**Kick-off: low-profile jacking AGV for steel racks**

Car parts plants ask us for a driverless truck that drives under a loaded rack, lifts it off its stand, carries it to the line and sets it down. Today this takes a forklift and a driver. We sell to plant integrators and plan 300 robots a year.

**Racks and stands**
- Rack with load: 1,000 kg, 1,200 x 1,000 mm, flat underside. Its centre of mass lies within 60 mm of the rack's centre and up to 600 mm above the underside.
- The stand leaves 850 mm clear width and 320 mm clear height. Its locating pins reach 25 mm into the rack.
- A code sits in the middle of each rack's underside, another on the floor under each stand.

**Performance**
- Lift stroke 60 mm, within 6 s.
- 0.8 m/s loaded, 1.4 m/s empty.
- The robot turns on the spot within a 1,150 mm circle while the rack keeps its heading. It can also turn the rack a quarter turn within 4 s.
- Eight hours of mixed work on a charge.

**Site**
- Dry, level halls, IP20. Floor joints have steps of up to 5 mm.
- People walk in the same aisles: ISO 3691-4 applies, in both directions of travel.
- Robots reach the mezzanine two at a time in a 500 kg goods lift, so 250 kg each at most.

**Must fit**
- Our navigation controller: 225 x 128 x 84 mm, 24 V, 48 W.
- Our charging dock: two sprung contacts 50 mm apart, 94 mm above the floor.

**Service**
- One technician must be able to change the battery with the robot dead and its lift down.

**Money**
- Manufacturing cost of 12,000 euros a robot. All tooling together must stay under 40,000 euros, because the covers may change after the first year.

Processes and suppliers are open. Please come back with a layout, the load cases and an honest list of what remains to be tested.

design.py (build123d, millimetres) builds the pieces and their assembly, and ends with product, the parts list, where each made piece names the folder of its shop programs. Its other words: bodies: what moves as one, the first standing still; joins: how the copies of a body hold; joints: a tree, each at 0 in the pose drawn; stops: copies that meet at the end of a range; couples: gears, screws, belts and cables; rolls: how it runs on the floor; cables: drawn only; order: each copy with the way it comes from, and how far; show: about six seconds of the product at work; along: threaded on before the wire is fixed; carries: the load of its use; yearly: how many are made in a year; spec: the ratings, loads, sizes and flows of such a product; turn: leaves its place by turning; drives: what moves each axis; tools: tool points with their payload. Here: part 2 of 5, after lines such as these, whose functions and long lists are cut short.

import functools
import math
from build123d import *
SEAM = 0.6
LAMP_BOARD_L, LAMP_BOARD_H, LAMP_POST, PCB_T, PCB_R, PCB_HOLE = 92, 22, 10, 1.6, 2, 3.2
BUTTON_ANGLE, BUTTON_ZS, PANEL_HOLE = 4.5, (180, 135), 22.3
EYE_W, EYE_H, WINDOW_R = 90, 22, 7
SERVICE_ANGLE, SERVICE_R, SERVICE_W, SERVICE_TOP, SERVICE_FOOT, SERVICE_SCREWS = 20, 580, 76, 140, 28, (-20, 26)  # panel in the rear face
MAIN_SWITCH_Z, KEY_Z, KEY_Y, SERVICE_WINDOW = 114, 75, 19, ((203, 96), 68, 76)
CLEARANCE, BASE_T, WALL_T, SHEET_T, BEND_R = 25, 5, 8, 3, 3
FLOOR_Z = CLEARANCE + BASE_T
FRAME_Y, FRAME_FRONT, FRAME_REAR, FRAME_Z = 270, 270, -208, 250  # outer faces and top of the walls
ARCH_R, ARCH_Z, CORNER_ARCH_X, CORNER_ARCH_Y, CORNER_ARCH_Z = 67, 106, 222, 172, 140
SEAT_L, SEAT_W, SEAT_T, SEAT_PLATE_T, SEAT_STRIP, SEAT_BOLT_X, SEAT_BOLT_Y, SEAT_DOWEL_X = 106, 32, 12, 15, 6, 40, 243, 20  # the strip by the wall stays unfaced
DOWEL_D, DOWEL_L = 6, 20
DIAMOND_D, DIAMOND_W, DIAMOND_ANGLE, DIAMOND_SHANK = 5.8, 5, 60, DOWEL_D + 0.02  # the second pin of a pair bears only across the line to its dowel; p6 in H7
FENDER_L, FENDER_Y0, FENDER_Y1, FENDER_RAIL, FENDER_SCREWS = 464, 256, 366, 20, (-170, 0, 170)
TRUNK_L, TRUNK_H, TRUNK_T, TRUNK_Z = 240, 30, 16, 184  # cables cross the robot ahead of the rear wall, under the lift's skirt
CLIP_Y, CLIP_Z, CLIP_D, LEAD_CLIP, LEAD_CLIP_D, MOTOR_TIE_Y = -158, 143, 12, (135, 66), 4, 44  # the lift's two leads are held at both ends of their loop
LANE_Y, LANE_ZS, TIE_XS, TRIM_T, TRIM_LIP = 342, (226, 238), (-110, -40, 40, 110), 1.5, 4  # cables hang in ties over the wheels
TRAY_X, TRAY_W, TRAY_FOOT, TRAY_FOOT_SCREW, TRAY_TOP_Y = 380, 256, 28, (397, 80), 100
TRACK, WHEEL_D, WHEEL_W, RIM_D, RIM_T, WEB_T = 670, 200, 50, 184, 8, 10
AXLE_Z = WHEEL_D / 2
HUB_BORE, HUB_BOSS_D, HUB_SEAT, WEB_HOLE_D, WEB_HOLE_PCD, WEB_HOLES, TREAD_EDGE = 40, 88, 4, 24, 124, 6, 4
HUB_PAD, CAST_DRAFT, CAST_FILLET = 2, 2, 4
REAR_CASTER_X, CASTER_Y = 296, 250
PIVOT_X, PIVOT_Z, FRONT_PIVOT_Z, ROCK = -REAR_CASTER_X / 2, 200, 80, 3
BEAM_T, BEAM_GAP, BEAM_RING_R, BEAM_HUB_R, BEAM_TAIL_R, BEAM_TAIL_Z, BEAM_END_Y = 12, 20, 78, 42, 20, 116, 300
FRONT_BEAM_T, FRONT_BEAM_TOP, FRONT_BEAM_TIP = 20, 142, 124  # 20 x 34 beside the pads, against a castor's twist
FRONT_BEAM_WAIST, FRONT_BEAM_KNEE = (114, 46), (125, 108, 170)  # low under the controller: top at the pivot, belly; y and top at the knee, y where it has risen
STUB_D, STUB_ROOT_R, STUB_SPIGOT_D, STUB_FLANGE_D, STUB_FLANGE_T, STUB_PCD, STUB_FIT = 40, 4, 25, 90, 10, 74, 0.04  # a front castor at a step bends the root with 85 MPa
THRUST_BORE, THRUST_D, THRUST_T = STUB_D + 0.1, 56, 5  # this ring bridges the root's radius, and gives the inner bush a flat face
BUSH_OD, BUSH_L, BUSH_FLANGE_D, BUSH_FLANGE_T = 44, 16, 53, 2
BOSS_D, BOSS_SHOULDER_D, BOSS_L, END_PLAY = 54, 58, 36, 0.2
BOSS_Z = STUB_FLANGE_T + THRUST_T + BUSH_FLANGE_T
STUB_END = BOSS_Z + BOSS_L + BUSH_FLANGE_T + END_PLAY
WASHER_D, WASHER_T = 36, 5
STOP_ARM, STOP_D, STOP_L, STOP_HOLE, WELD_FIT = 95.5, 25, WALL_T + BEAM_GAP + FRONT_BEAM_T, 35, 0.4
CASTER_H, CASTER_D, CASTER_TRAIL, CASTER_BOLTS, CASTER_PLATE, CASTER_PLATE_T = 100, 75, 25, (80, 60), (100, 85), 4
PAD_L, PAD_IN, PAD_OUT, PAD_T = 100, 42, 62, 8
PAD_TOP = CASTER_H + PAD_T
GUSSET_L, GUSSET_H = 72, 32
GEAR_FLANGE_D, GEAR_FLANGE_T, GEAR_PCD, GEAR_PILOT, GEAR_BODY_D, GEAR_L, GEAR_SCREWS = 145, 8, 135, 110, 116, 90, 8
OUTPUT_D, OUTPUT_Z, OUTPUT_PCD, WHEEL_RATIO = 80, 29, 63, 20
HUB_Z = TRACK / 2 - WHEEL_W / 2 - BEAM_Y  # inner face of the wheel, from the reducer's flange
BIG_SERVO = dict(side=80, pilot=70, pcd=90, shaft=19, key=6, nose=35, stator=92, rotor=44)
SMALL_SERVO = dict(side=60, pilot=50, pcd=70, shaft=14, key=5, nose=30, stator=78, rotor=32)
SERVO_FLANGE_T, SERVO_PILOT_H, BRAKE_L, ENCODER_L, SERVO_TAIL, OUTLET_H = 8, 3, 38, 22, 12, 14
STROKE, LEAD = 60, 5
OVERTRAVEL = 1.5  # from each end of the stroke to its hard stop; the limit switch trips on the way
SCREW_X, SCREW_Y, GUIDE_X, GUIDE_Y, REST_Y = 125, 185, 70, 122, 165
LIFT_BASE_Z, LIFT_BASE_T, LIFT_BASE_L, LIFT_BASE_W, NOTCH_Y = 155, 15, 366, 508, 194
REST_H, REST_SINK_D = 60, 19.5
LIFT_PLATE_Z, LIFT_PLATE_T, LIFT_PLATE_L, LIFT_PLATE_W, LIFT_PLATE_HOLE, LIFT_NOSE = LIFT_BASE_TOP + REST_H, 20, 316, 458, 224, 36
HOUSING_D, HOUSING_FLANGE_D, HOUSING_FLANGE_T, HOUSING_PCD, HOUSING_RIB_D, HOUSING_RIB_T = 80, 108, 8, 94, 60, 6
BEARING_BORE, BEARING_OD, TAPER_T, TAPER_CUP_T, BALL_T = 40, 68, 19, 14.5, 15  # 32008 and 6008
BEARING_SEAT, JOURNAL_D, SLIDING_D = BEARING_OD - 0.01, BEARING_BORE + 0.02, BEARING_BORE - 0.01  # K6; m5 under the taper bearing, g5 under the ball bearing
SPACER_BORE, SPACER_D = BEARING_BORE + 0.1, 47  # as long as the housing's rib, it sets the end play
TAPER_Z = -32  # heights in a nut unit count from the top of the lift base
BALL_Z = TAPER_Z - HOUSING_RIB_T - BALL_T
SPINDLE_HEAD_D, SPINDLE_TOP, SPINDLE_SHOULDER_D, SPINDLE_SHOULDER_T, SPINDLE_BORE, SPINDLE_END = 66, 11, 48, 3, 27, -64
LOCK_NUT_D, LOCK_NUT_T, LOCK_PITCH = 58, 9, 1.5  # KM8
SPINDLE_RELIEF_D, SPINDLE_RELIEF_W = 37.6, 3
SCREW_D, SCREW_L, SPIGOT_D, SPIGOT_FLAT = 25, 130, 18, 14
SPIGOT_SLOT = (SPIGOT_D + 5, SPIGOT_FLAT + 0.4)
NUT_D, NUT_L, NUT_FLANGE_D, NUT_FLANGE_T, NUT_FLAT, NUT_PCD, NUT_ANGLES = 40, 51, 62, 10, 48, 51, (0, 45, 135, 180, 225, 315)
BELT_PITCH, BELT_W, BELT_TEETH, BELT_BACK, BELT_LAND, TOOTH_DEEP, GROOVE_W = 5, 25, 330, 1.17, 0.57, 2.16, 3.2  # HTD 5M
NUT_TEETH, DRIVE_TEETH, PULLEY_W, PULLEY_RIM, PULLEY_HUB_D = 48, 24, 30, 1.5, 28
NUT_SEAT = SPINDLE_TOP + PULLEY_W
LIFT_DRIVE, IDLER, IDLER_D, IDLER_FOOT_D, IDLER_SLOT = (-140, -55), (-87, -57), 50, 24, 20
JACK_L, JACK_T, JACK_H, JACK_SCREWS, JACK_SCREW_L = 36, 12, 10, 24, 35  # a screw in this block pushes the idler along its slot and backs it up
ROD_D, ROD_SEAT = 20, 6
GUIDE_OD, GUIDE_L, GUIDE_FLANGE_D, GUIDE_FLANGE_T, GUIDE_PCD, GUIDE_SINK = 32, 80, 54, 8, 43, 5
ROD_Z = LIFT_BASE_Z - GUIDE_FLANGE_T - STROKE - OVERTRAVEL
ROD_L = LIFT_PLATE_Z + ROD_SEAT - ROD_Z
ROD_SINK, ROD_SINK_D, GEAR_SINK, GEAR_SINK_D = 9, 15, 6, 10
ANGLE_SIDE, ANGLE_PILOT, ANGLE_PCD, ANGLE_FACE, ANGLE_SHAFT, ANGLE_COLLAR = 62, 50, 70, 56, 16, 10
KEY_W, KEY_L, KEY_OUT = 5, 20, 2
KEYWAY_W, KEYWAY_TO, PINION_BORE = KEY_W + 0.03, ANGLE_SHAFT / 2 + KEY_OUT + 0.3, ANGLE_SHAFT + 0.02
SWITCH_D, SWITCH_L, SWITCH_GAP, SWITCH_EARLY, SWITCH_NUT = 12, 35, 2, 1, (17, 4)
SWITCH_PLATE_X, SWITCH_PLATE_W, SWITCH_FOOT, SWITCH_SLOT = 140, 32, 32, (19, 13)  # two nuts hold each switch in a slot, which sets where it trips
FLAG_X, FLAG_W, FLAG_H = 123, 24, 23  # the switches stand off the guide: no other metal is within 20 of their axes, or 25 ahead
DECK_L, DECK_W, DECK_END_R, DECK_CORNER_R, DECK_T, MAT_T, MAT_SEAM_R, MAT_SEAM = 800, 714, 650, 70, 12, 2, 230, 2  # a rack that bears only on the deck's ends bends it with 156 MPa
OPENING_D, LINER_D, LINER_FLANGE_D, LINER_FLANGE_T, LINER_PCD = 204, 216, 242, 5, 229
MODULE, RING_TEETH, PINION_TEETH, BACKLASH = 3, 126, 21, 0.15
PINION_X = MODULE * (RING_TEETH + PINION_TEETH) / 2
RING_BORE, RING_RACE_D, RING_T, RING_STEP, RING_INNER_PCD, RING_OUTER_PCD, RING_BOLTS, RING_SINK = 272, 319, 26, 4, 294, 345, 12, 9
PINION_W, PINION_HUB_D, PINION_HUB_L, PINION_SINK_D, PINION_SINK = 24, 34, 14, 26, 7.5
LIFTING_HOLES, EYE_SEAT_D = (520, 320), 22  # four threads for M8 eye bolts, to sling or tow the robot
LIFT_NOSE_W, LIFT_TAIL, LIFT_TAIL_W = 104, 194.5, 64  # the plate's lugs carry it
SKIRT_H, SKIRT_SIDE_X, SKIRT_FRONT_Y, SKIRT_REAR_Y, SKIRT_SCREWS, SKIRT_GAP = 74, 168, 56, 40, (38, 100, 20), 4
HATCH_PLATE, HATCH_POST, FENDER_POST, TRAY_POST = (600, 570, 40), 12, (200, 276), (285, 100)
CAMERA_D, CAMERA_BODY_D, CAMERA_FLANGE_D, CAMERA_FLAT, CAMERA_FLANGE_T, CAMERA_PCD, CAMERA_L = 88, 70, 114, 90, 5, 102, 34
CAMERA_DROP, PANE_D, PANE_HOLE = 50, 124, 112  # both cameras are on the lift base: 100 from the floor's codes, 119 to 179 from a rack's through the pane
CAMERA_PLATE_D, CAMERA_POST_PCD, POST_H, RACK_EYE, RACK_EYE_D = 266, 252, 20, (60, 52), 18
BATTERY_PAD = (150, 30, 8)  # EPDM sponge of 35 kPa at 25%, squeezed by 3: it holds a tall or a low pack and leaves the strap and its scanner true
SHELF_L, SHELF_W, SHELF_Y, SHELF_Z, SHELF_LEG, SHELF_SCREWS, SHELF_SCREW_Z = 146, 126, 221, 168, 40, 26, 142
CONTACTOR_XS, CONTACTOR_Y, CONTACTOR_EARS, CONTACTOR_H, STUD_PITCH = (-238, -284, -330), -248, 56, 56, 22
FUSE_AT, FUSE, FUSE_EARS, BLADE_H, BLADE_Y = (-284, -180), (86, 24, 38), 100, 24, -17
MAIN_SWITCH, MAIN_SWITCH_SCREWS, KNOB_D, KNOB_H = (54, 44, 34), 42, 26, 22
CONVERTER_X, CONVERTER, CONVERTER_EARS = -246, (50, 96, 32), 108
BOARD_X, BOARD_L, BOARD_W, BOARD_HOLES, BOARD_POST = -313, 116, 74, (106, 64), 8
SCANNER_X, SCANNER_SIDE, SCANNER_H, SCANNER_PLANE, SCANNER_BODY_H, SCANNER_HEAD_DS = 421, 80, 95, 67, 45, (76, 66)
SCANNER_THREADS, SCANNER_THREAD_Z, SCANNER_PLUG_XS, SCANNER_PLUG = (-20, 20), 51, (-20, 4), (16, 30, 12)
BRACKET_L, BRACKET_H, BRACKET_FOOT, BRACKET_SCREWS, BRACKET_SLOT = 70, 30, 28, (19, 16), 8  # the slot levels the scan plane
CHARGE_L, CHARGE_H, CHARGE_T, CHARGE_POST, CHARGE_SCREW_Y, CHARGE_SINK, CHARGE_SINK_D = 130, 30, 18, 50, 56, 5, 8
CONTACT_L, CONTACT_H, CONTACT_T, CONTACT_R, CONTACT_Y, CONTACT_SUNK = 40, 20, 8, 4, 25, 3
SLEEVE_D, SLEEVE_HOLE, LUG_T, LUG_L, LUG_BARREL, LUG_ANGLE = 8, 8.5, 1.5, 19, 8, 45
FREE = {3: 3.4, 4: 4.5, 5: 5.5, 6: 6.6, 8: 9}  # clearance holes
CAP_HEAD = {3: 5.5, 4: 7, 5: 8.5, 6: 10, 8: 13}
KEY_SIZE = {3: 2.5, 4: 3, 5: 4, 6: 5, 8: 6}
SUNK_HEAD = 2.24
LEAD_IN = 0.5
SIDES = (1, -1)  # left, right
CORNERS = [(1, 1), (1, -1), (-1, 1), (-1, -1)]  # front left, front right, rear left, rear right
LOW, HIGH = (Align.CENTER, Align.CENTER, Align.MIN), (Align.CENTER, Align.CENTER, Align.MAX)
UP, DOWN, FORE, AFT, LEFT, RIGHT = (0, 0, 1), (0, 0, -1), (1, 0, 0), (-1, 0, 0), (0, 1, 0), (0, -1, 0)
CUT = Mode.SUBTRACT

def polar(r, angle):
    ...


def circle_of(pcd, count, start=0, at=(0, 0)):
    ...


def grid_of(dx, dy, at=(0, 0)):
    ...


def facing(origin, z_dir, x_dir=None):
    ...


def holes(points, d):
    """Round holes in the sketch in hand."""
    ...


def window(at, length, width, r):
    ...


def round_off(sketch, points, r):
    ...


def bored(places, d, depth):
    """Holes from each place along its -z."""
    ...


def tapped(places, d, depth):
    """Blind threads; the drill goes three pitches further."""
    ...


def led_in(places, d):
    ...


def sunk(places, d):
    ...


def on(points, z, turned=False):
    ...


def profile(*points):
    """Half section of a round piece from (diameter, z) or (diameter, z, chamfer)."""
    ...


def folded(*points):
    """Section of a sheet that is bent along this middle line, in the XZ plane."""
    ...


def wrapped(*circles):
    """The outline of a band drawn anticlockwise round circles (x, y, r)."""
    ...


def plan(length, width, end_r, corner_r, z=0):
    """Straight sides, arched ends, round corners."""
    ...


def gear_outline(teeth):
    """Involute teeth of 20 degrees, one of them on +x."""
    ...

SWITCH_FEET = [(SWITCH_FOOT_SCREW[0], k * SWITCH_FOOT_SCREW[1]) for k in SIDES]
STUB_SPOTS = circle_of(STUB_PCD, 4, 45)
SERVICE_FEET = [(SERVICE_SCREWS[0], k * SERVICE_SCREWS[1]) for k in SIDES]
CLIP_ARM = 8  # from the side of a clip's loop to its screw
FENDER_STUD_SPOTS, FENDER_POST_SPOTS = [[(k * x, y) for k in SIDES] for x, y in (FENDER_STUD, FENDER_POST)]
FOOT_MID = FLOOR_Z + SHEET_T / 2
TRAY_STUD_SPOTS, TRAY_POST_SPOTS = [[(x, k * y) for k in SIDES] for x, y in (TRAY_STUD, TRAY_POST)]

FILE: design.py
BRACKET_FOLD = [(SHEET_T / 2, BRACKET_FOOT), (SHEET_T / 2, SHEET_T / 2), (BRACKET_L, SHEET_T / 2)]
BRACKET_FOOT_SCREWS = [facing((SHEET_T, k * BRACKET_SCREWS[1] / 2, BRACKET_SCREWS[0]), FORE) for k in SIDES]
BRACKET_SIDE_SCREWS = on([(SCANNER_X - TRAY_X + x, 0) for x in SCANNER_THREADS], SHEET_T)


def make_scanner_bracket():
    """Its foot stands on x = 0, and the scanner's side lies on z = 0."""
    with BuildPart() as bracket:
        extrude(folded(*BRACKET_FOLD), BRACKET_H / 2, both=True)
        bored(BRACKET_FOOT_SCREWS, FREE[4], SHEET_T)
        bored(BRACKET_SIDE_SCREWS[:1], FREE[5], SHEET_T)
        with BuildSketch(Plane(BRACKET_SIDE_SCREWS[1])):
            SlotOverall(BRACKET_SLOT, FREE[5], rotation=90)
        extrude(amount=-SHEET_T, mode=CUT)
    return bracket.part


SERVICE_FOLD = [(-SERVICE_FOOT, FOOT_MID), (-SHEET_T / 2, FOOT_MID), (-SHEET_T / 2, SERVICE_TOP)]


def make_service_panel():
    """Carries the main switch over the charge socket and the brake release key."""
    with BuildPart() as panel:
        extrude(folded(*SERVICE_FOLD), SERVICE_W / 2, both=True)
        bored(on(SERVICE_FEET, FLOOR_Z + SHEET_T), FREE[5], SHEET_T)
        bored([facing((0, 0, MAIN_SWITCH_Z), FORE)], KNOB_D + 2, SHEET_T)
        bored([facing((0, k * MAIN_SWITCH_SCREWS / 2, MAIN_SWITCH_Z), FORE) for k in SIDES], FREE[4], SHEET_T)
        bored([facing((0, k * KEY_Y, KEY_Z), FORE) for k in SIDES], PANEL_HOLE, SHEET_T)
    return panel.part


SHELF_FOLD = [(FRAME_REAR - SHELF_L, SHELF_Z - SHEET_T / 2), (FRAME_REAR - SHEET_T / 2, SHELF_Z - SHEET_T / 2), (FRAME_REAR - SHEET_T / 2, SHELF_Z - SHELF_LEG)]


def shelf(drilled):
    """An angle on the rear wall, above a caster."""
    with BuildPart() as angle:
        extrude(folded(*SHELF_FOLD), SHELF_W / 2, both=True)
        bored([facing((FRAME_REAR, k * SHELF_SCREWS, SHELF_SCREW_Z), FORE) for k in SIDES], FREE[5], SHEET_T)
        for spots, d in drilled:
            bored(on(spots, SHELF_Z), d, SHEET_T)
    return angle.part


POWER_SPOTS = [(x, CONTACTOR_Y + SHELF_Y + k * CONTACTOR_EARS / 2) for x in CONTACTOR_XS for k in SIDES] + [(FUSE_AT[0] + k * FUSE_EARS / 2, FUSE_AT[1] + SHELF_Y) for k in SIDES]
CONVERTER_SPOTS = [(CONVERTER_X, k * CONVERTER_EARS / 2) for k in SIDES]
BOARD_SPOTS = grid_of(*BOARD_HOLES[::-1], (BOARD_X, 0))


def make_power_shelf():
    return shelf([(POWER_SPOTS, FREE[4])])


def make_logic_shelf():
    return shelf([(CONVERTER_SPOTS, FREE[4]), (BOARD_SPOTS, 3)])


def make_interface_board():
    with BuildPart() as board:
        with BuildSketch():
            RectangleRounded(BOARD_L, BOARD_W, PCB_R)
            holes(grid_of(*BOARD_HOLES), PCB_HOLE)
        extrude(amount=PCB_T)
    return board.part


def make_battery_pad():
    with BuildPart() as pad:
        with BuildSketch():
            RectangleRounded(*BATTERY_PAD[:2], 4)
        extrude(amount=BATTERY_PAD[2])
    return pad.part


def make_charge_block():
    with BuildPart() as block:
        with BuildSketch():
            RectangleRounded(CHARGE_L, CHARGE_H, WINDOW_R)
        extrude(amount=CHARGE_T)
        with BuildSketch(Plane.XY.offset(CHARGE_T)):
            with GridLocations(2 * CONTACT_Y, 0, 2, 1):
                RectangleRounded(CONTACT_L + SEAM, CONTACT_H + SEAM, CONTACT_R)
        extrude(amount=-CONTACT_SUNK, mode=CUT)
        bored(on([(k * CONTACT_Y, 0) for k in SIDES], CHARGE_T), SLEEVE_HOLE, CHARGE_T)
        with Locations(*[(k * CHARGE_SCREW_Y, 0, CHARGE_T) for k in SIDES]):
            CounterBoreHole(FREE[4] / 2, CHARGE_SINK_D / 2, CHARGE_SINK)
    return block.part


def make_charge_contact():
    with BuildPart() as contact:
        with BuildSketch():
            RectangleRounded(CONTACT_L, CONTACT_H, CONTACT_R)
            holes([(0, 0)], 5)
        extrude(amount=CONTACT_T)
    return contact.part


# ================================================================ Rockers and wheels
def make_side_beam():
    """Drawn as seen from the right: y is the height over the floor."""
    pad_back, knee_x = -REAR_CASTER_X - PAD_L / 2, -REAR_CASTER_X + PAD_L / 2 + 10
    with BuildPart() as beam:
        with BuildSketch() as outline:
            add(wrapped((0, AXLE_Z, BEAM_RING_R), (PIVOT_X, PIVOT_Z, BEAM_HUB_R), (pad_back + 8 + BEAM_TAIL_R, BEAM_TAIL_Z, BEAM_TAIL_R)))
            Polygon((pad_back, 0), (knee_x + PAD_TOP, 0), (knee_x, PAD_TOP), (pad_back, PAD_TOP), align=None, mode=CUT)  # room for the castor
            round_off(outline, [(knee_x, PAD_TOP)], 12)
            holes([(0, AXLE_Z)], GEAR_PILOT)
            holes(circle_of(GEAR_PCD, GEAR_SCREWS, 22.5, (0, AXLE_Z)), 5)
            holes([(PIVOT_X, PIVOT_Z)], BOSS_D + WELD_FIT)
            holes([(PIVOT_X, PIVOT_Z - STOP_ARM)], STOP_HOLE)
        extrude(amount=BEAM_T)
    return beam.part


def make_front_beam():
    (waist, belly), (knee_y, knee_z, risen_y) = FRONT_BEAM_WAIST, FRONT_BEAM_KNEE
    half = [(BEAM_HUB_R, FRONT_PIVOT_Z - BEAM_HUB_R), (knee_y, belly), (CASTER_Y - PAD_IN - 10, PAD_TOP), (BEAM_END_Y, PAD_TOP), (BEAM_END_Y, FRONT_BEAM_TIP),
            (CASTER_Y - PAD_IN + 10, FRONT_BEAM_TOP), (risen_y, FRONT_BEAM_TOP), (knee_y, knee_z), (BOSS_D / 2, waist)]
    with BuildPart() as beam:
        with BuildSketch() as outline:
            Polygon(*half, *[(-x, y) for x, y in half[::-1]], align=None)
            round_off(outline, [(k * x, y) for k in SIDES for x, y in half if (x, y) != (BEAM_END_Y, PAD_TOP)], 12)
            holes([(0, FRONT_PIVOT_Z)], BOSS_D + WELD_FIT)
            holes([(k * STOP_ARM, FRONT_PIVOT_Z) for k in SIDES], STOP_HOLE)
        extrude(amount=FRONT_BEAM_T)
    return beam.part


BOSS_SHOULDER = BEAM_GAP - BOSS_Z  # the beam lies on it, and is welded on its outer side


def make_pivot_boss():
    with BuildPart() as boss:
        revolve(profile((BUSH_OD, 0, LEAD_IN), (BOSS_SHOULDER_D, 0, LEAD_IN), (BOSS_SHOULDER_D, BOSS_SHOULDER), (BOSS_D, BOSS_SHOULDER), (BOSS_D, BOSS_L, LEAD_IN), (BUSH_OD, BOSS_L, LEAD_IN)), Axis.Z)
    return boss.part


def make_caster_pad():
    with BuildPart() as pad:
        with BuildSketch():
            with Locations((0, -PAD_IN)):
                RectangleRounded(PAD_L, PAD_IN + PAD_OUT, 8, align=(Align.CENTER, Align.MIN))
            holes(grid_of(*CASTER_BOLTS), 8)
        extrude(amount=PAD_T)
    return pad.part


def make_gusset():
    with BuildPart() as gusset:
        with BuildSketch():
            Polygon((8, 0), (GUSSET_L, 0), (GUSSET_L, 6), (8, GUSSET_H), (0, GUSSET_H), (0, 8), align=None)
        extrude(amount=WALL_T)
    return gusset.part


def make_pivot_stub():
    d, spigot = STUB_D - STUB_FIT, STUB_SPIGOT_D - STUB_FIT  # f7 in the bushes and in the wall
    with BuildPart() as stub:
        revolve(profile((0, 1 - WALL_T), (spigot, 1 - WALL_T, 1), (spigot, 0), (STUB_FLANGE_D, 0, LEAD_IN), (STUB_FLANGE_D, STUB_FLANGE_T, LEAD_IN), (d, STUB_FLANGE_T), (d, STUB_END, 1), (0, STUB_END)), Axis.Z)
        fillet(stub.edges().filter_by_position(Axis.Z, STUB_FLANGE_T, STUB_FLANGE_T).sort_by(SortBy.LENGTH)[0], STUB_ROOT_R)
        bored(on(STUB_SPOTS, STUB_FLANGE_T), FREE[8], STUB_FLANGE_T)
        tapped([Pos(0, 0, STUB_END)], 8, 18)
    return stub.part


def make_thrust_ring():
    with BuildPart() as thrust_ring:
        revolve(profile((THRUST_BORE, 0, STUB_ROOT_R), (THRUST_D, 0), (THRUST_D, THRUST_T), (THRUST_BORE, THRUST_T)), Axis.Z)
    return thrust_ring.part


def keeper(d):
    with BuildPart() as washer:
        with BuildSketch():
            Circle(d / 2)
            holes([(0, 0)], FREE[8])
        extrude(amount=WASHER_T)
    return washer.part


def make_pivot_washer():
    return keeper(THRUST_D)


def make_end_washer():
    return keeper(WASHER_D)


WEB_Z = OUTPUT_Z - HUB_Z
WHEEL_SPOTS, WEB_SPOTS = circle_of(OUTPUT_PCD, GEAR_SCREWS), circle_of(WEB_HOLE_PCD, WEB_HOLES)
WEB_IN = WEB_Z - HUB_SEAT
WEB_OUT = WEB_IN + WEB_T
HUB_FACE, HUB_SEAT_D = WEB_OUT + HUB_PAD, OUTPUT_D + 0.03  # H7 on the reducer's output flange


def rim_inside(z):
    """The cast inside of the rim opens away from the web."""
    return RIM_D - 2 * RIM_T + 2 * max(WEB_IN - z, z - WEB_OUT) * math.tan(math.radians(CAST_DRAFT)), z


def make_wheel_hub():
    with BuildPart() as hub:
        revolve(profile((HUB_BORE, WEB_Z), (HUB_SEAT_D, WEB_Z), (HUB_SEAT_D, WEB_IN, LEAD_IN), rim_inside(WEB_IN), rim_inside(0), (RIM_D, 0), (RIM_D, WHEEL_W), rim_inside(WHEEL_W), rim_inside(WEB_OUT),
                        (HUB_BOSS_D + 2 * HUB_PAD, WEB_OUT), (HUB_BOSS_D, HUB_FACE), (HUB_BORE, HUB_FACE)), Axis.Z)
        fillet([e for e in hub.edges().filter_by(GeomType.CIRCLE) if abs(2 * e.radius - rim_inside(WEB_IN)[0]) < 0.01], CAST_FILLET)
        bored(on(WHEEL_SPOTS, WHEEL_W), FREE[6], WHEEL_W)
        bored(on(WEB_SPOTS, WHEEL_W), WEB_HOLE_D, WHEEL_W)
    return hub.part


def make_tread():
    """Polyurethane of 92 Shore A, moulded onto the primed rim."""
    with BuildPart() as tread:
        revolve(profile((RIM_D, 0), (WHEEL_D, 0), (WHEEL_D, WHEEL_W), (RIM_D, WHEEL_W)), Axis.Z)
        fillet(tread.edges().filter_by(GeomType.CIRCLE).group_by(SortBy.RADIUS)[-1], TREAD_EDGE)
    return tread.part


# ================================================================ Lift and deck
SCREW_SPOTS = [(i * SCREW_X, j * SCREW_Y) for i, j in CORNERS]
GUIDE_SPOTS = [(i * GUIDE_X, j * GUIDE_Y) for i, j in CORNERS]
SEAT_BOLT_SPOTS = [(i * SCREW_X + k * SEAT_BOLT_X, j * SEAT_BOLT_Y) for i, j in CORNERS for k in SIDES]
HOUSING_SPOTS = circle_of(HOUSING_PCD, 4)
GUIDE_SCREW_SPOTS = [p for at in GUIDE_SPOTS for p in circle_of(GUIDE_PCD, 4, 0, at)]
NUT_SPOTS = [polar(NUT_PCD / 2, a) for a in NUT_ANGLES]
REST_SPOTS = [(0, k * REST_Y) for k in SIDES]
CAMERA_SPOTS = [polar(CAMERA_PCD / 2, a) for a in (30, 150, 210, 330)]
SEAT_DOWEL_SPOTS = [(k * (SCREW_X + SEAT_DOWEL_X), k * SEAT_BOLT_Y) for k in SIDES]
RING_DOWEL_SPOTS = circle_of(RING_INNER_PCD, 2)  # they set the gear's centre distance
JACK_AT = (IDLER[0], IDLER[1] + (IDLER_FOOT_D + IDLER_SLOT + JACK_T) / 2 + 1)
JACK_SPOTS = [(JACK_AT[0] + k * JACK_SCREWS / 2, JACK_AT[1]) for k in SIDES]
LEAD_CLIP_SPOT = (LEAD_CLIP[0], LEAD_CLIP[1] + LEAD_CLIP_D / 2 + CLIP_ARM)
LIFTING_SPOTS = grid_of(*LIFTING_HOLES)
CAMERA_POST_SPOTS = circle_of(CAMERA_POST_PCD, 4)
RING_INNER_SPOTS = circle_of(RING_INNER_PCD, RING_BOLTS, 180 / RING_BOLTS)
RING_OUTER_SPOTS = circle_of(RING_OUTER_PCD, RING_BOLTS, 180 / RING_BOLTS)
LINER_SPOTS = circle_of(LINER_PCD, 4, 45)
SEAT_FIT = 0.03  # a located part slips into its bore by this


def make_lift_base():
    with BuildPart() as base:
        with BuildSketch() as outline:
            RectangleRounded(LIFT_BASE_L, LIFT_BASE_W, 12)
            for side in SIDES:  # room for the wheel reducers
                window((0, side * (NOTCH_Y + ARCH_R)), 2 * ARCH_R, 2 * ARCH_R, 12)
            round_off(outline, grid_of(2 * ARCH_R, LIFT_BASE_W), 8)
            window((122, 0), 84, 170, 15)
            window((-125, 48), 76, 76, 15)
            holes(SCREW_SPOTS, HOUSING_D + SEAT_FIT)
            holes(GUIDE_SPOTS, GUIDE_OD + SEAT_FIT)
            holes([LIFT_DRIVE], ANGLE_PILOT + SEAT_FIT)
            holes([(0, 0)], CAMERA_BODY_D + 2)
            holes(SEAT_BOLT_SPOTS, FREE[8])
            holes(SEAT_DOWEL_SPOTS, DOWEL_D + SEAT_FIT)
            holes(JACK_SPOTS, 4)
            holes(circle_of(ANGLE_PCD, 4, 45, LIFT_DRIVE), FREE[5])
            holes([(x + u, y + v) for x, y in SCREW_SPOTS for u, v in HOUSING_SPOTS], 6)
            holes(GUIDE_SCREW_SPOTS, 5)
            holes(CAMERA_SPOTS, 3)
            holes(REST_SPOTS, 8)
            with Locations(IDLER):
                SlotCenterToCenter(IDLER_SLOT, FREE[8], rotation=90, mode=CUT)
        extrude(amount=LIFT_BASE_T)
        led_in(on(SCREW_SPOTS, LIFT_BASE_T), HOUSING_D + SEAT_FIT)
        led_in(on(GUIDE_SPOTS, 0, True), GUIDE_OD + SEAT_FIT)
        led_in(on([LIFT_DRIVE], 0, True), ANGLE_PILOT + SEAT_FIT)
    return base.part


JACK_THREAD = facing((0, JACK_T / 2, JACK_H / 2), LEFT)


def make_jack_block():
    screws = on([(k * JACK_SCREWS / 2, 0) for k in SIDES], JACK_H)
    with BuildPart() as block:
        Box(JACK_L, JACK_T, JACK_H, align=LOW)
        bored([JACK_THREAD], 5, JACK_T)
        bored(screws, FREE[4], JACK_H)
        sunk(screws, 4)
    return block.part


SKIRT_FRONT, SKIRT_SIDE, SKIRT_REAR = [size + SHEET_T / 2 for size in (PINION_X + LIFT_NOSE, LIFT_PLATE_W / 2, LIFT_TAIL)]
SKIRT_FOLD = [(SKIRT_FRONT, SEAM / 2), (SKIRT_FRONT, SKIRT_FRONT_Y), (SKIRT_SIDE_X, SKIRT_SIDE), (-SKIRT_SIDE_X, SKIRT_SIDE), (-SKIRT_REAR, SKIRT_REAR_Y), (-SKIRT_REAR, SEAM / 2)]
SKIRT_SPOTS = [facing((SKIRT_FRONT + SHEET_T / 2, 0, SKIRT_SCREWS[0]), FORE), *on([(k * SKIRT_SCREWS[1], 0) for k in SIDES], SKIRT_SIDE + SHEET_T / 2),
               facing((-SKIRT_REAR - SHEET_T / 2, 0, SKIRT_SCREWS[2]), AFT)]
SKIRT_HALVES = [facing((0, 0, LIFT_PLATE_T / 2), way) for way in (LEFT, RIGHT)]  # on the lift plate
SKIRT_THREADS = [half * p * Pos(0, 0, -SHEET_T) for half in SKIRT_HALVES for p in SKIRT_SPOTS]


def make_lift_plate():
    with BuildPart() as plate:
        with BuildSketch() as outline:
            RectangleRounded(LIFT_PLATE_L, LIFT_PLATE_W, 34)
            RectangleRounded(PINION_X + LIFT_NOSE, LIFT_NOSE_W, 8, align=(Align.MIN, Align.CENTER))  # carries the turn drive
            RectangleRounded(LIFT_TAIL, LIFT_TAIL_W, 8, align=(Align.MAX, Align.CENTER))
            round_off(outline, [(-LIFT_PLATE_L / 2, k * LIFT_TAIL_W / 2) for k in SIDES], 12)
            round_off(outline, [(LIFT_PLATE_L / 2, k * LIFT_NOSE_W / 2) for k in SIDES], 30)
            holes([(0, 0)], LIFT_PLATE_HOLE)
            holes([(PINION_X, 0)], ANGLE_PILOT + SEAT_FIT)
            holes(circle_of(ANGLE_PCD, 4, 45, (PINION_X, 0)), FREE[5])
            holes(RING_INNER_SPOTS, 8)
            holes(RING_DOWEL_SPOTS, DOWEL_D)
            holes([*CAMERA_POST_SPOTS, LEAD_CLIP_SPOT], 4)
            holes(GUIDE_SPOTS, FREE[8])
            with Locations(*SCREW_SPOTS):  # the flats of the ball screws lie in these
                SlotOverall(*SPIGOT_SLOT, mode=CUT)
        extrude(amount=LIFT_PLATE_T)
        bored(on(GUIDE_SPOTS, LIFT_PLATE_T), ROD_SINK_D, ROD_SINK)
        bored(on(circle_of(ANGLE_PCD, 4, 45, (PINION_X, 0)), LIFT_PLATE_T), GEAR_SINK_D, GEAR_SINK)
        bored(on(REST_SPOTS, 0, True), REST_SINK_D, OVERTRAVEL)
        bored(on(GUIDE_SPOTS, 0, True), ROD_D + SEAT_FIT, ROD_SEAT)
        led_in(on(GUIDE_SPOTS, 0, True), ROD_D + SEAT_FIT)
        led_in(on([(PINION_X, 0)], 0, True), ANGLE_PILOT + SEAT_FIT)
        mouths = [w for w in plate.faces().filter_by(Plane.XY).sort_by(Axis.Z)[0].inner_wires() if len(w.edges()) == 4]
        chamfer([e for w in mouths for e in w.edges()], LEAD_IN)
        tapped(SKIRT_THREADS, 4, 11)
    return plate.part


def make_lift_skirt():
    """One half; turned over, it is the other."""
    with BuildPart() as skirt:
        extrude(folded(*SKIRT_FOLD), SKIRT_H / 2, both=True)
        bored(SKIRT_SPOTS, FREE[4], SHEET_T)
        sunk(SKIRT_SPOTS, 4)
    return skirt.part


HATCH_SPOTS = [(x, side * y) for side in SIDES for x, y in FENDER_POST_SPOTS] + TRAY_POST_SPOTS
HATCH_Z = FRAME_Z + SHEET_T + HATCH_POST


def make_hatch_plate():
    corners = SKIRT_FOLD[1:-1]
    with BuildSketch() as opening:
        Polygon(*corners, *[(x, -y) for x, y in corners[::-1]], align=None)
        offset(amount=SHEET_T / 2 + SKIRT_GAP)
    with BuildPart() as plate:
        with BuildSketch():
            RectangleRounded(*HATCH_PLATE)
            add(opening.sketch, mode=CUT)
            holes(HATCH_SPOTS, FREE[4])
        extrude(amount=SHEET_T)
        sunk(on(HATCH_SPOTS, SHEET_T), 4)
    return plate.part


def make_nut_housing():
    rib = TAPER_Z - HOUSING_RIB_T
    with BuildPart() as housing:
        revolve(profile((BEARING_SEAT, BALL_Z, 1), (HOUSING_D, BALL_Z, 1), (HOUSING_D, 0), (HOUSING_FLANGE_D, 0, LEAD_IN), (HOUSING_FLANGE_D, HOUSING_FLANGE_T, LEAD_IN),
                        (BEARING_SEAT, HOUSING_FLANGE_T, 1), (BEARING_SEAT, TAPER_Z), (HOUSING_RIB_D, TAPER_Z), (HOUSING_RIB_D, rib), (BEARING_SEAT, rib)), Axis.Z)
        bored(on(HOUSING_SPOTS, HOUSING_FLANGE_T), FREE[6], HOUSING_FLANGE_T)
    return housing.part


SPINDLE_SHOULDER = TAPER_Z + TAPER_T
SPINDLE_POCKET = NUT_SEAT + NUT_FLANGE_T - NUT_L - 2

def make_nut_spindle():
    head = SPINDLE_SHOULDER + SPINDLE_SHOULDER_T
    relief = [(SPINDLE_RELIEF_D, BALL_Z - 1), (SPINDLE_RELIEF_D, BALL_Z - 1 + SPINDLE_RELIEF_W)]  # the lock nut's thread runs out here
    with BuildPart() as spindle:
        revolve(profile((SPINDLE_BORE, SPINDLE_END, LEAD_IN), (BEARING_BORE, SPINDLE_END, 1), (BEARING_BORE, BALL_Z - 1), *relief, (SLIDING_D, relief[1][1]), (SLIDING_D, TAPER_Z - 1),
                        (JOURNAL_D, TAPER_Z - 1), (JOURNAL_D, SPINDLE_SHOULDER),
                        (SPINDLE_SHOULDER_D, SPINDLE_SHOULDER), (SPINDLE_SHOULDER_D, head), (SPINDLE_HEAD_D, head, LEAD_IN), (SPINDLE_HEAD_D, SPINDLE_TOP, LEAD_IN),
                        (NUT_D + SEAT_FIT, SPINDLE_TOP, LEAD_IN), (NUT_D + SEAT_FIT, SPINDLE_POCKET), (SPINDLE_BORE, SPINDLE_POCKET)), Axis.Z)
        tapped(on(NUT_SPOTS, SPINDLE_TOP), 6, 12)
    return spindle.part


def make_bearing_spacer():
    with BuildPart() as spacer_ring:
        revolve(profile((SPACER_BORE, 0), (SPACER_D, 0), (SPACER_D, HOUSING_RIB_T), (SPACER_BORE, HOUSING_RIB_T)), Axis.Z)
    return spacer_ring.part


def make_guide_rod():
    with BuildPart() as rod:
        revolve(profile((0, 0), (ROD_D, 0, 1), (ROD_D, ROD_L, 1), (0, ROD_L)), Axis.Z)
        tapped([Pos(0, 0, ROD_L), Rot(180, 0, 0)], 8, 18)
    return rod.part


FLAG_Z = ROD_Z - WASHER_T  # under a guide rod's end washer
FLAG_FOLD = [(-FLAG_W / 2, -SHEET_T / 2), (FLAG_X - GUIDE_X - SHEET_T / 2, -SHEET_T / 2), (FLAG_X - GUIDE_X - SHEET_T / 2, -FLAG_H)]
SWITCH_ZS = [FLAG_Z - FLAG_H - OVERTRAVEL + SWITCH_EARLY, FLAG_Z - SHEET_T - BEND_R + STROKE + OVERTRAVEL - SWITCH_EARLY]  # they see the lower and the upper edge of the flag's face
SWITCH_FOLD = [(SWITCH_FOOT, FOOT_MID), (SHEET_T / 2, FOOT_MID), (SHEET_T / 2, SWITCH_ZS[1] + SWITCH_PLATE_W / 2)]


def make_switch_flag():
    with BuildPart() as flag:
        extrude(folded(*FLAG_FOLD), FLAG_W / 2, both=True)
        bored([Pos()], FREE[8], SHEET_T)
    return flag.part


def make_switch_bracket():
    with BuildPart() as bracket:
        extrude(folded(*SWITCH_FOLD), SWITCH_PLATE_W / 2, both=True)
        bored(on(SWITCH_FEET, FLOOR_Z + SHEET_T), FREE[5], SHEET_T)
        with BuildSketch(Plane.YZ):
            with Locations(*[(0, z) for z in SWITCH_ZS]):
                SlotOverall(*SWITCH_SLOT, rotation=90)
        extrude(amount=SHEET_T, mode=CUT)
    return bracket.part


def keyway(length):
    """DIN 6885 keyway in a hub, toward +x."""
    Box(KEYWAY_TO, KEYWAY_W, length, align=(Align.MIN, Align.CENTER, Align.MIN), mode=CUT)


def make_pinion():
    top = PINION_HUB_L + PINION_W
    with BuildPart() as pinion:
        extrude(Pos(0, 0, PINION_HUB_L) * gear_outline(PINION_TEETH), PINION_W, dir=UP)
        revolve(profile((0, 0), (PINION_HUB_D, 0, 1), (PINION_HUB_D, PINION_HUB_L), (0, PINION_HUB_L)), Axis.Z)
        bored([Pos(0, 0, top)], PINION_BORE, top)
        bored([Pos(0, 0, top)], PINION_SINK_D, PINION_SINK)
        led_in([Rot(180, 0, 0)], PINION_BORE)
        keyway(top)
    return pinion.part


def make_deck():
    with BuildPart() as deck:
        with BuildSketch():
            add(plan(DECK_L, DECK_W, DECK_END_R, DECK_CORNER_R))
            holes([(0, 0)], LINER_D + SEAM)
            holes(RING_OUTER_SPOTS, FREE[8])
            holes(LINER_SPOTS, 4)
            holes(LIFTING_SPOTS, 8)
        extrude(amount=DECK_T)
        sunk(on(RING_OUTER_SPOTS, DECK_T), 8)
    return deck.part


def make_deck_mat():
    with BuildPart() as mat:
        with BuildSketch():
            add(plan(DECK_L, DECK_W, DECK_END_R, DECK_CORNER_R))
            Circle(MAT_SEAM_R + MAT_SEAM, mode=CUT)
            holes(LIFTING_SPOTS, EYE_SEAT_D)
        extrude(amount=MAT_T)
    return mat.part


def make_centre_mat():
    with BuildPart() as mat:
        with BuildSketch():
            Circle(MAT_SEAM_R)
            holes([(0, 0)], LINER_D + SEAM)
        extrude(amount=MAT_T)
    return mat.part


def make_centre_ring():
    top = DECK_T + MAT_T
    with BuildPart() as ring:
        revolve(profile((OPENING_D, -LINER_FLANGE_T), (LINER_FLANGE_D, -LINER_FLANGE_T), (LINER_FLANGE_D, 0), (LINER_D, 0), (LINER_D, top, LEAD_IN), (OPENING_D, top, 1)), Axis.Z)
        screws = on(LINER_SPOTS, -LINER_FLANGE_T, True)
        bored(screws, FREE[4], LINER_FLANGE_T)
        sunk(screws, 4)
    return ring.part


def make_camera_plate():
    with BuildPart() as plate:
        with BuildSketch():
            Circle(CAMERA_PLATE_D / 2)
            holes([(0, 0)], PANE_HOLE)
            holes([RACK_EYE], RACK_EYE_D + 0.5)
            holes(CAMERA_POST_SPOTS, FREE[4])
        extrude(amount=SHEET_T)
    return plate.part


def make_camera_pane():
    with BuildPart() as pane:
        with BuildSketch():
            Circle(PANE_D / 2)
        extrude(amount=SHEET_T)
    return pane.part


# ================================================================ Bought parts
def socket(size, z, depth):
    with BuildSketch(Plane.XY.offset(z)) as key:
        RegularPolygon(size / 2, 6, major_radius=False)
    extrude(key.sketch, -depth, mode=CUT)


@functools.cache
def cap_screw(d, length):
    with BuildPart() as screw:
        revolve(profile((0, -length), (d, -length, 0.1 * d), (d, 0), (CAP_HEAD[d], 0), (CAP_HEAD[d], d, 0.08 * d), (0, d)), Axis.Z)
        socket(KEY_SIZE[d], d, 0.55 * d)
    return screw.part


@functools.cache
def button_screw(d, length):
    head, high = {3: 5.7, 4: 7.6, 5: 9.5, 6: 10.5}[d], 0.55 * d
    with BuildPart() as screw:
        revolve(profile((0, -length), (d, -length, 0.1 * d), (d, 0), (head, 0), (head, 0.2 * high), (0.8 * head, 0.7 * high), (0.5 * head, high), (0, high)), Axis.Z)
        socket({3: 2, 4: 2.5, 5: 3, 6: 4}[d], high, 0.6 * high)
    return screw.part


@functools.cache
def sunk_screw(d, length):
    with BuildPart() as screw:
        revolve(profile((0, -length), (d, -length, 0.1 * d), (d, (1 - SUNK_HEAD) * d / 2), (SUNK_HEAD * d, 0), (0, 0)), Axis.Z)
        socket({3: 2, 4: 2.5, 8: 5}[d], 0, 0.4 * d)
    return screw.part


def make_dowel():
    with BuildPart() as dowel:
        revolve(profile((0, 0), (DOWEL_D, 0, 0.6), (DOWEL_D, DOWEL_L, 0.6), (0, DOWEL_L)), Axis.Z)
    return dowel.part


def make_diamond_pin():
    """Its head is relieved toward +x and -x."""
    neck, tip = DOWEL_L / 2, DIAMOND_W / 2 / math.tan(math.radians(DIAMOND_ANGLE / 2))
    with BuildPart() as pin:
        revolve(profile((0, 0), (DIAMOND_SHANK, 0, 0.6), (DIAMOND_SHANK, neck), (DIAMOND_D, neck), (DIAMOND_D, DOWEL_L, 0.6), (0, DOWEL_L)), Axis.Z)
        with BuildSketch(Plane.XY.offset(neck)):
            Circle(DOWEL_D)
            Polygon((DIAMOND_W / 2, 0), (0, tip), (-DIAMOND_W / 2, 0), (0, -tip), align=None, mode=CUT)
        extrude(amount=DOWEL_L - neck, mode=CUT)
    return pin.part


def hexagon(flats, height, bore):
    with BuildPart() as nut:
        with BuildSketch():
            RegularPolygon(flats / 2, 6, major_radius=False)
            holes([(0, 0)], bore)
        extrude(amount=height)
    return nut.part


def nylon_nut(d):
    flats, body, collar, height = {4: (7, 3.2, 6.6, 5), 8: (13, 6.8, 12.2, 9.2)}[d]
    with BuildPart() as nut:
        add(hexagon(flats, body, d))
        revolve(profile((d, body), (collar, body), (collar, height, 0.11 * d), (d, height)), Axis.Z)
    return nut.part


IDLER_BOLT_L = 70


def make_idler_bolt():
    """Its square neck slides in the slot and can't turn, so one spanner sets the belt."""
    with BuildPart() as bolt:
        revolve(profile((0, -IDLER_BOLT_L), (8, -IDLER_BOLT_L, 0.8), (8, 0), (20, 0), (20, 0.5), (13, 3.4), (5, 4.5), (0, 4.5)), Axis.Z)
        Box(8, 8, 5, align=HIGH)
    return bolt.part


def make_lug():
    with BuildPart() as lug:
        extrude(wrapped((0, 0, 6.5), (9, 0, 3)), LUG_T, dir=DOWN)
        with Locations(facing((LUG_L, 0, -LUG_BARREL / 2 - 0.2), FORE)):
            Cylinder(LUG_BARREL / 2, 12, align=HIGH)
        bored([Pos()], 5.3, LUG_T)
    return lug.part


def edge_trim(duct, t):
    """A rubber channel round a cable window in a plate t thick."""
    _, length, width, r = duct
    with BuildPart() as trim:
        for grown, start, depth, mode in ((TRIM_LIP, -TRIM_T, TRIM_T, Mode.ADD), (0, 0, t, Mode.ADD), (TRIM_LIP, t, TRIM_T, Mode.ADD), (-TRIM_T, -TRIM_T, t + 2 * TRIM_T, CUT)):
            with BuildSketch(Plane.XY.offset(start)):
                RectangleRounded(length + 2 * grown, width + 2 * grown, r + grown)
            extrude(amount=depth, mode=mode)
    return trim.part


def cable_tie(bends, head):
    """Pulled tight round the circles (x, y, r), with its head on the top run; y is up."""
    with BuildPart() as tie:
        extrude(wrapped(*[(x, y, r + 1.3) for x, y, r in bends]), 2.4, both=True)
        extrude(wrapped(*bends), 2.4, both=True, mode=CUT)
        with Locations((head[0], head[1] + 0.5)):
            Box(8, 5.6, 7.9, align=(Align.CENTER, Align.MIN, Align.CENTER))
    return tie.part


def make_cable_tie():
    """Round a fender's rail and the cables under it."""
    inner, top = FENDER_Y1 - FENDER_RAIL, FRAME_Z + SHEET_T
    bends = [(LANE_Y, LANE_ZS[0], 3.5), (FENDER_Y1, FRAME_Z, 0.02), (FENDER_Y1, top, 0.02), (inner, top, 0.02), (LANE_Y, LANE_ZS[1], 3.5)]
    return cable_tie(bends, (inner + FENDER_RAIL / 3, top))


TIED_LEADS = [(0, -ANGLE_SIDE / 2 - 4, 4), (6, -ANGLE_SIDE / 2 - 2, 2)]  # the turn motor's and the rack sensor's, from the reducer's input axis


def make_motor_tie():
    """Round the turn reducer and the two leads under it."""
    k = ANGLE_SIDE / 2 - 5
    return cable_tie([TIED_LEADS[0], (k, -k, 5.02), (k, k, 5.02), (-k, k, 5.02), (-k, -k, 5.02)], (0, ANGLE_SIDE / 2))


CLIP_T = 1.2


def p_clip(d):
    """Screwed shut: its legs lie on z = 0 toward +x, and the cable runs along y."""
    with BuildPart() as clip:
        with BuildSketch(Plane.XZ):
            with Locations((0, d / 2 + CLIP_T)):
                Circle(d / 2 + CLIP_T)
            Rectangle(d / 2 + CLIP_ARM + 5, 2 * CLIP_T, align=(Align.MIN, Align.MIN))
            holes([(0, d / 2 + CLIP_T)], d)
        extrude(amount=5, both=True)
        bored([Pos(d / 2 + CLIP_ARM, 0, 2 * CLIP_T)], FREE[4], 2 * CLIP_T)
    return clip.part


def make_trunking():
    with BuildPart() as trunking:
        Box(TRUNK_L, TRUNK_H, TRUNK_T, align=LOW)
        with Locations((0, 0, 1)):
            Box(TRUNK_L, TRUNK_H - 2, TRUNK_T - 2, align=LOW, mode=CUT)
    return trunking.part


def ring(bore, outside, height):
    with BuildPart() as washer:
        revolve(profile((bore, 0), (outside, 0), (outside, height), (bore, height)), Axis.Z)
    return washer.part


STUD_L = {3: 5, 4: 6, 8: 12}


@functools.cache
def standoff(d, length):
    """Hexagon spacer, stud below and thread above."""
    with BuildPart() as post:
        with BuildSketch():
            RegularPolygon({3: 5.5, 4: 7, 8: 13}[d] / 2, 6, major_radius=False)
        extrude(amount=length)
        Cylinder(d / 2, STUD_L[d], align=HIGH)
        if d < 8:
            bored([Pos(0, 0, length)], d, min(length - 2, 10))
    return post.part


def servo_body(servo, top, length):
    """Square frame with its corners fluted for the flange screws."""
    with BuildSketch(Plane.XY.offset(top)) as section:
        RectangleRounded(servo["side"], servo["side"], 5)
        with PolarLocations(servo["pcd"] / 2 + 6, 4, 45):
            SlotOverall(23, 11, mode=CUT)
    extrude(section.sketch, -length)


def servo_stator(servo):
    with BuildPart() as case:
        with BuildSketch():
            RectangleRounded(servo["side"], servo["side"], 5)
            holes(circle_of(servo["pcd"], 4, 45), FREE[5])
        extrude(amount=-SERVO_FLANGE_T)
        servo_body(servo, -SERVO_FLANGE_T, servo["stator"] - SERVO_FLANGE_T)
        revolve(profile((0, 0), (servo["pilot"], 0), (servo["pilot"], SERVO_PILOT_H, LEAD_IN), (0, SERVO_PILOT_H)), Axis.Z)
        revolve(profile((0, SERVO_PILOT_H), (servo["shaft"] + 0.1, SERVO_PILOT_H), (servo["shaft"] + 0.1, -12), (servo["rotor"] + 1, -12), (servo["rotor"] + 1, 8 - servo["stator"]),
                        (SERVO_TAIL + 0.1, 8 - servo["stator"]), (SERVO_TAIL + 0.1, -servo["stator"]), (0, -servo["stator"])), Axis.Z, mode=CUT)
    return case.part


def servo_rotor(servo):
    end, tail = 8.1 - servo["stator"], 8 - servo["stator"] - BRAKE_L - ENCODER_L
    with BuildPart() as rotor:
        revolve(profile((0, tail), (SERVO_TAIL, tail), (SERVO_TAIL, end), (servo["rotor"], end), (servo["rotor"], -12.1), (servo["shaft"], -12.1), (servo["shaft"], servo["nose"], LEAD_IN), (0, servo["nose"])), Axis.Z)
        with BuildSketch(Plane(facing((0, 0, servo["nose"] - KEY_L / 2 - 2), FORE, UP))):  # the shaft comes with its key
            SlotOverall(KEY_L, servo["key"])
        extrude(amount=servo["shaft"] / 2 + KEY_OUT)
    return rotor.part


def servo_brake(servo):
    with BuildPart() as brake:
        servo_body(servo, -servo["stator"], BRAKE_L)
        bored([Pos(0, 0, -servo["stator"])], SERVO_TAIL + 1, BRAKE_L)
        with Locations((servo["side"] / 2, 0, -servo["stator"] - BRAKE_L / 2)):  # plug for power, brake and encoder
            Box(OUTLET_H, 22, 26, align=(Align.MIN, Align.CENTER, Align.CENTER))
    return brake.part


def servo_encoder(servo):
    top = -servo["stator"] - BRAKE_L
    with BuildPart() as encoder:
        revolve(profile((SERVO_TAIL + 1, top), (servo["side"] - 8, top), (servo["side"] - 8, top - ENCODER_L, 3), (0, top - ENCODER_L), (0, top - ENCODER_L + 6), (SERVO_TAIL + 1, top - ENCODER_L + 6)), Axis.Z)
    return encoder.part


SPEED_PLUG = Pos(BIG_SERVO["side"] / 2 + 10, 0, -BIG_SERVO["stator"] - BRAKE_L - ENCODER_L / 2)


def make_wheel_encoder():
    with BuildPart() as encoder:
        add(servo_encoder(BIG_SERVO))
        with Locations(SPEED_PLUG):  # for the speed monitor
            Box(18, 14, 14, align=(Align.MAX, Align.CENTER, Align.CENTER))
    return encoder.part


CARRIER_Z, ADAPTER_T, MOTOR_THREAD, INPUT_NECK = -44, 15, 14, 14


def make_wheel_reducer():
    with BuildPart() as housing:
        revolve(profile((0, ADAPTER_T - GEAR_L), (GEAR_BODY_D, ADAPTER_T - GEAR_L, 4), (GEAR_BODY_D, -GEAR_FLANGE_T), (GEAR_FLANGE_D, -GEAR_FLANGE_T), (GEAR_FLANGE_D, 0), (GEAR_PILOT - SEAT_FIT, 0),
                        (GEAR_PILOT - SEAT_FIT, BEAM_T, 1), (100, BEAM_T), (100, 20, 1), (0, 20)), Axis.Z)
        with BuildSketch(Plane.XY.offset(-GEAR_L)):
            RectangleRounded(BIG_SERVO["side"], BIG_SERVO["side"], 5)
        extrude(amount=ADAPTER_T)
        revolve(profile((0, -GEAR_L), (BIG_SERVO["pilot"] + SEAT_FIT, -GEAR_L), (BIG_SERVO["pilot"] + SEAT_FIT, 4 - GEAR_L), (32.1, 4 - GEAR_L), (32.1, INPUT_NECK - 0.1 - GEAR_L),
                        (36.1, INPUT_NECK - 0.1 - GEAR_L), (36.1, CARRIER_Z - 0.1), (96.1, CARRIER_Z - 0.1),
                        (96.1, -9.9), (OUTPUT_D + 0.1, -9.9), (OUTPUT_D + 0.1, 20), (0, 20)), Axis.Z, mode=CUT)
        bored(on(circle_of(GEAR_PCD, GEAR_SCREWS, 22.5), 0), FREE[5], GEAR_FLANGE_T)
        bored(on(circle_of(BIG_SERVO["pcd"], 4, 45), -GEAR_L, True), 5, MOTOR_THREAD)
    return housing.part


def make_wheel_carrier():
    with BuildPart() as carrier:
        revolve(profile((0, CARRIER_Z), (96, CARRIER_Z), (96, -10), (OUTPUT_D, -10), (OUTPUT_D, OUTPUT_Z, 1), (0, OUTPUT_Z)), Axis.Z)
        bored(on(WHEEL_SPOTS, OUTPUT_Z), 6, 15)
    return carrier.part


def reducer_input(servo, outside, length):
    """Sun shaft with its keyed hub, placed from the motor's face."""
    with BuildPart() as hub:
        revolve(profile((servo["shaft"], 5, LEAD_IN), (outside - 4, 5), (outside - 4, INPUT_NECK), (outside, INPUT_NECK), (outside, length), (0, length), (0, servo["nose"] + 1), (servo["shaft"], servo["nose"] + 1)), Axis.Z)
        Box(servo["shaft"] / 2 + KEY_OUT + 0.3, servo["key"], servo["nose"], align=(Align.MIN, Align.CENTER, Align.MIN), mode=CUT)
    return hub.part


def angle_input(gear):
    """The motor's face on a right-angle reducer: z into the reducer, x away from the output."""
    return facing((0, ANGLE_FACE, -gear["barrel"] - ANGLE_SIDE / 2), RIGHT, DOWN)


def angle_housing(gear):
    with BuildPart() as housing:
        with BuildSketch():
            RectangleRounded(ANGLE_SIDE, ANGLE_SIDE, 5)
        extrude(amount=-ADAPTER_T)
        revolve(profile((0, -gear["barrel"]), (60, -gear["barrel"]), (60, 0), (ANGLE_PILOT, 0), (ANGLE_PILOT, 5, 1), (0, 5)), Axis.Z)
        with BuildSketch(Plane(angle_input(gear))):
            RectangleRounded(ANGLE_SIDE, ANGLE_SIDE, 5)
        extrude(amount=ANGLE_FACE + ANGLE_SIDE / 2)
        bottom = -gear["barrel"] - ANGLE_SIDE + 12
        revolve(profile((0, bottom), (24.1, bottom), (24.1, -30.1), (44.1, -30.1), (44.1, -9.9), (22.1, -9.9), (22.1, 5), (0, 5)), Axis.Z, mode=CUT)
        inward = angle_input(gear) * Rot(180, 0, 0)
        bored([inward], SMALL_SERVO["pilot"] + SEAT_FIT, 4)
        bored([inward], 22.1, INPUT_NECK)
        bored([inward * Pos(0, 0, 0.1 - INPUT_NECK)], 26.1, ANGLE_FACE - INPUT_NECK)
        bored([angle_input(gear) * p for p in on(circle_of(SMALL_SERVO["pcd"], 4, 45), 0, True)], 5, MOTOR_THREAD)
        bored(on(circle_of(ANGLE_PCD, 4, 45), 0), 5, MOTOR_THREAD)
    return housing.part


def key_place(gear):
    return facing((ANGLE_SHAFT / 2 + KEY_OUT - KEY_W, 0, gear["key"] + KEY_L / 2), FORE, UP)


def angle_output(gear):
    bottom = -gear["barrel"] - ANGLE_SIDE + 13
    with BuildPart() as shaft:
        revolve(profile((0, bottom), (24, bottom), (24, -30), (44, -30), (44, -10), (22, -10), (22, ANGLE_COLLAR), (ANGLE_SHAFT, ANGLE_COLLAR), (ANGLE_SHAFT, gear["shaft"], LEAD_IN), (0, gear["shaft"])), Axis.Z)
        with BuildSketch(Plane(key_place(gear))):
            SlotOverall(KEY_L, KEY_W)
        extrude(amount=KEY_W, mode=CUT)
        bored([Pos(0, 0, gear["shaft"])], 6, 16)
    return shaft.part


def make_key():
    with BuildPart() as key:
        with BuildSketch():
            SlotOverall(KEY_L, KEY_W)
        extrude(amount=KEY_W)
    return key.part


def make_caster_plate():
    with BuildPart() as plate:
        with BuildSketch():
            RectangleRounded(*CASTER_PLATE, 8)
            holes(grid_of(*CASTER_BOLTS), FREE[8])
        extrude(amount=-CASTER_PLATE_T)
        revolve(profile((0, -12), (50, -12), (50, -8), (44, -8), (44, -CASTER_PLATE_T), (0, -CASTER_PLATE_T)), Axis.Z)  # inner race
    return plate.part


CASTER_AXLE = (-CASTER_TRAIL, 0, CASTER_D / 2 - CASTER_H)


def make_caster_fork():
    with BuildPart() as fork:
        revolve(profile((0, -22), (66, -22, 2), (66, -4.5), (44.2, -4.5), (44.2, -7.9), (50.2, -7.9), (50.2, -12.1), (0, -12.1)), Axis.Z)
        extrude(Plane.XZ * wrapped((CASTER_AXLE[0], CASTER_AXLE[2], 15), (22, -22, 4), (-26, -22, 4)), 4.5, both=True)
        bored([facing((CASTER_AXLE[0], 6, CASTER_AXLE[2]), LEFT)], 12.1, 12)
    return fork.part


def make_caster_wheels():
    with BuildPart() as wheels:
        half = [(12, 4.7), (24, 4.7), (24, 6), (CASTER_D, 6, 2), (CASTER_D, 34, 2), (56, 34), (54, 30), (22, 30), (22, 33), (0, 33)]
        revolve(profile(*[(d, -z, *c) for d, z, *c in half[::-1]], *half), Axis.Z)
    return wheels.part


def make_pivot_bush():
    outside = BUSH_OD + 0.04  # oversize as sold, for an H7 seat
    with BuildPart() as bush:
        revolve(profile((STUB_D, 0), (BUSH_FLANGE_D, 0), (BUSH_FLANGE_D, BUSH_FLANGE_T), (outside, BUSH_FLANGE_T), (outside, BUSH_L, LEAD_IN), (STUB_D, BUSH_L)), Axis.Z)
    return bush.part


def make_ball_screw():
    with BuildPart() as screw:
        with BuildSketch():
            Circle(SPIGOT_D / 2)
            Rectangle(SPIGOT_D, SPIGOT_FLAT, mode=Mode.INTERSECT)
        extrude(amount=LIFT_PLATE_T - 1)
        chamfer(screw.edges().group_by(Axis.Z)[-1], 1)
        revolve(profile((0, -SCREW_L), (SCREW_D, -SCREW_L, 1), (SCREW_D, 0), (0, 0)), Axis.Z)  # the ball thread is drawn at its major diameter
        bored([Pos(0, 0, LIFT_PLATE_T - 1)], 8, 18)
    return screw.part


def make_ball_nut():
    with BuildPart() as nut:
        with BuildSketch():
            Circle(NUT_FLANGE_D / 2)
            Rectangle(NUT_FLANGE_D, NUT_FLAT, mode=Mode.INTERSECT)
            holes(NUT_SPOTS, FREE[6])
        extrude(amount=NUT_FLANGE_T)
        revolve(profile((0, NUT_FLANGE_T - NUT_L), (NUT_D, NUT_FLANGE_T - NUT_L, 0.8), (NUT_D, 0), (0, 0)), Axis.Z)
        Hole(SCREW_D / 2 + 0.05)
    return nut.part


def make_taper_cup():
    with BuildPart() as cup:
        revolve(profile((56.5, 0), (BEARING_OD, 0, 1), (BEARING_OD, TAPER_CUP_T), (63.6, TAPER_CUP_T)), Axis.Z)
    return cup.part


def make_taper_cone():
    with BuildPart() as cone:
        revolve(profile((BEARING_BORE, 0), (47, 0), (47, 2), (57.4, 2), (63.5, TAPER_CUP_T), (54, 16.5), (54, TAPER_T), (BEARING_BORE, TAPER_T, 1)), Axis.Z)
    return cone.part


def make_ball_outer():
    with BuildPart() as race:
        revolve(profile((58, 0), (BEARING_OD, 0, 1), (BEARING_OD, BALL_T, 1), (58, BALL_T), (58, BALL_T - 1), (49.1, BALL_T - 1), (49.1, 1), (58, 1)), Axis.Z)
    return race.part


def make_ball_inner():
    with BuildPart() as race:
        revolve(profile((BEARING_BORE, 0, 1), (49, 0), (49, BALL_T), (BEARING_BORE, BALL_T, 1)), Axis.Z)
    return race.part


def make_lock_nut():
    with BuildPart() as nut:
        revolve(profile((BEARING_BORE, 0), (LOCK_NUT_D, 0), (LOCK_NUT_D, LOCK_NUT_T - 2), (50, LOCK_NUT_T), (BEARING_BORE, LOCK_NUT_T)), Axis.Z)
        with PolarLocations(LOCK_NUT_D / 2, 4):
            Box(5, 6, LOCK_NUT_T, align=LOW, mode=CUT)
    return nut.part


def pitch_radius(teeth):
    return teeth * BELT_PITCH / (2 * math.pi)


def pulley_teeth(teeth):
    """Toothed rim between two flanges, a groove on +x."""
    tip = pitch_radius(teeth) - BELT_LAND
    with BuildSketch(Plane.XY.offset(PULLEY_RIM)) as rim:
        Circle(tip)
        with PolarLocations(tip, teeth):
            SlotOverall(2 * TOOTH_DEEP, GROOVE_W, mode=CUT)
    extrude(rim.sketch, PULLEY_W - 2 * PULLEY_RIM)
    with Locations((0, 0, 0), (0, 0, PULLEY_W - PULLEY_RIM)):
        Cylinder(tip + 2.5, PULLEY_RIM, align=LOW)
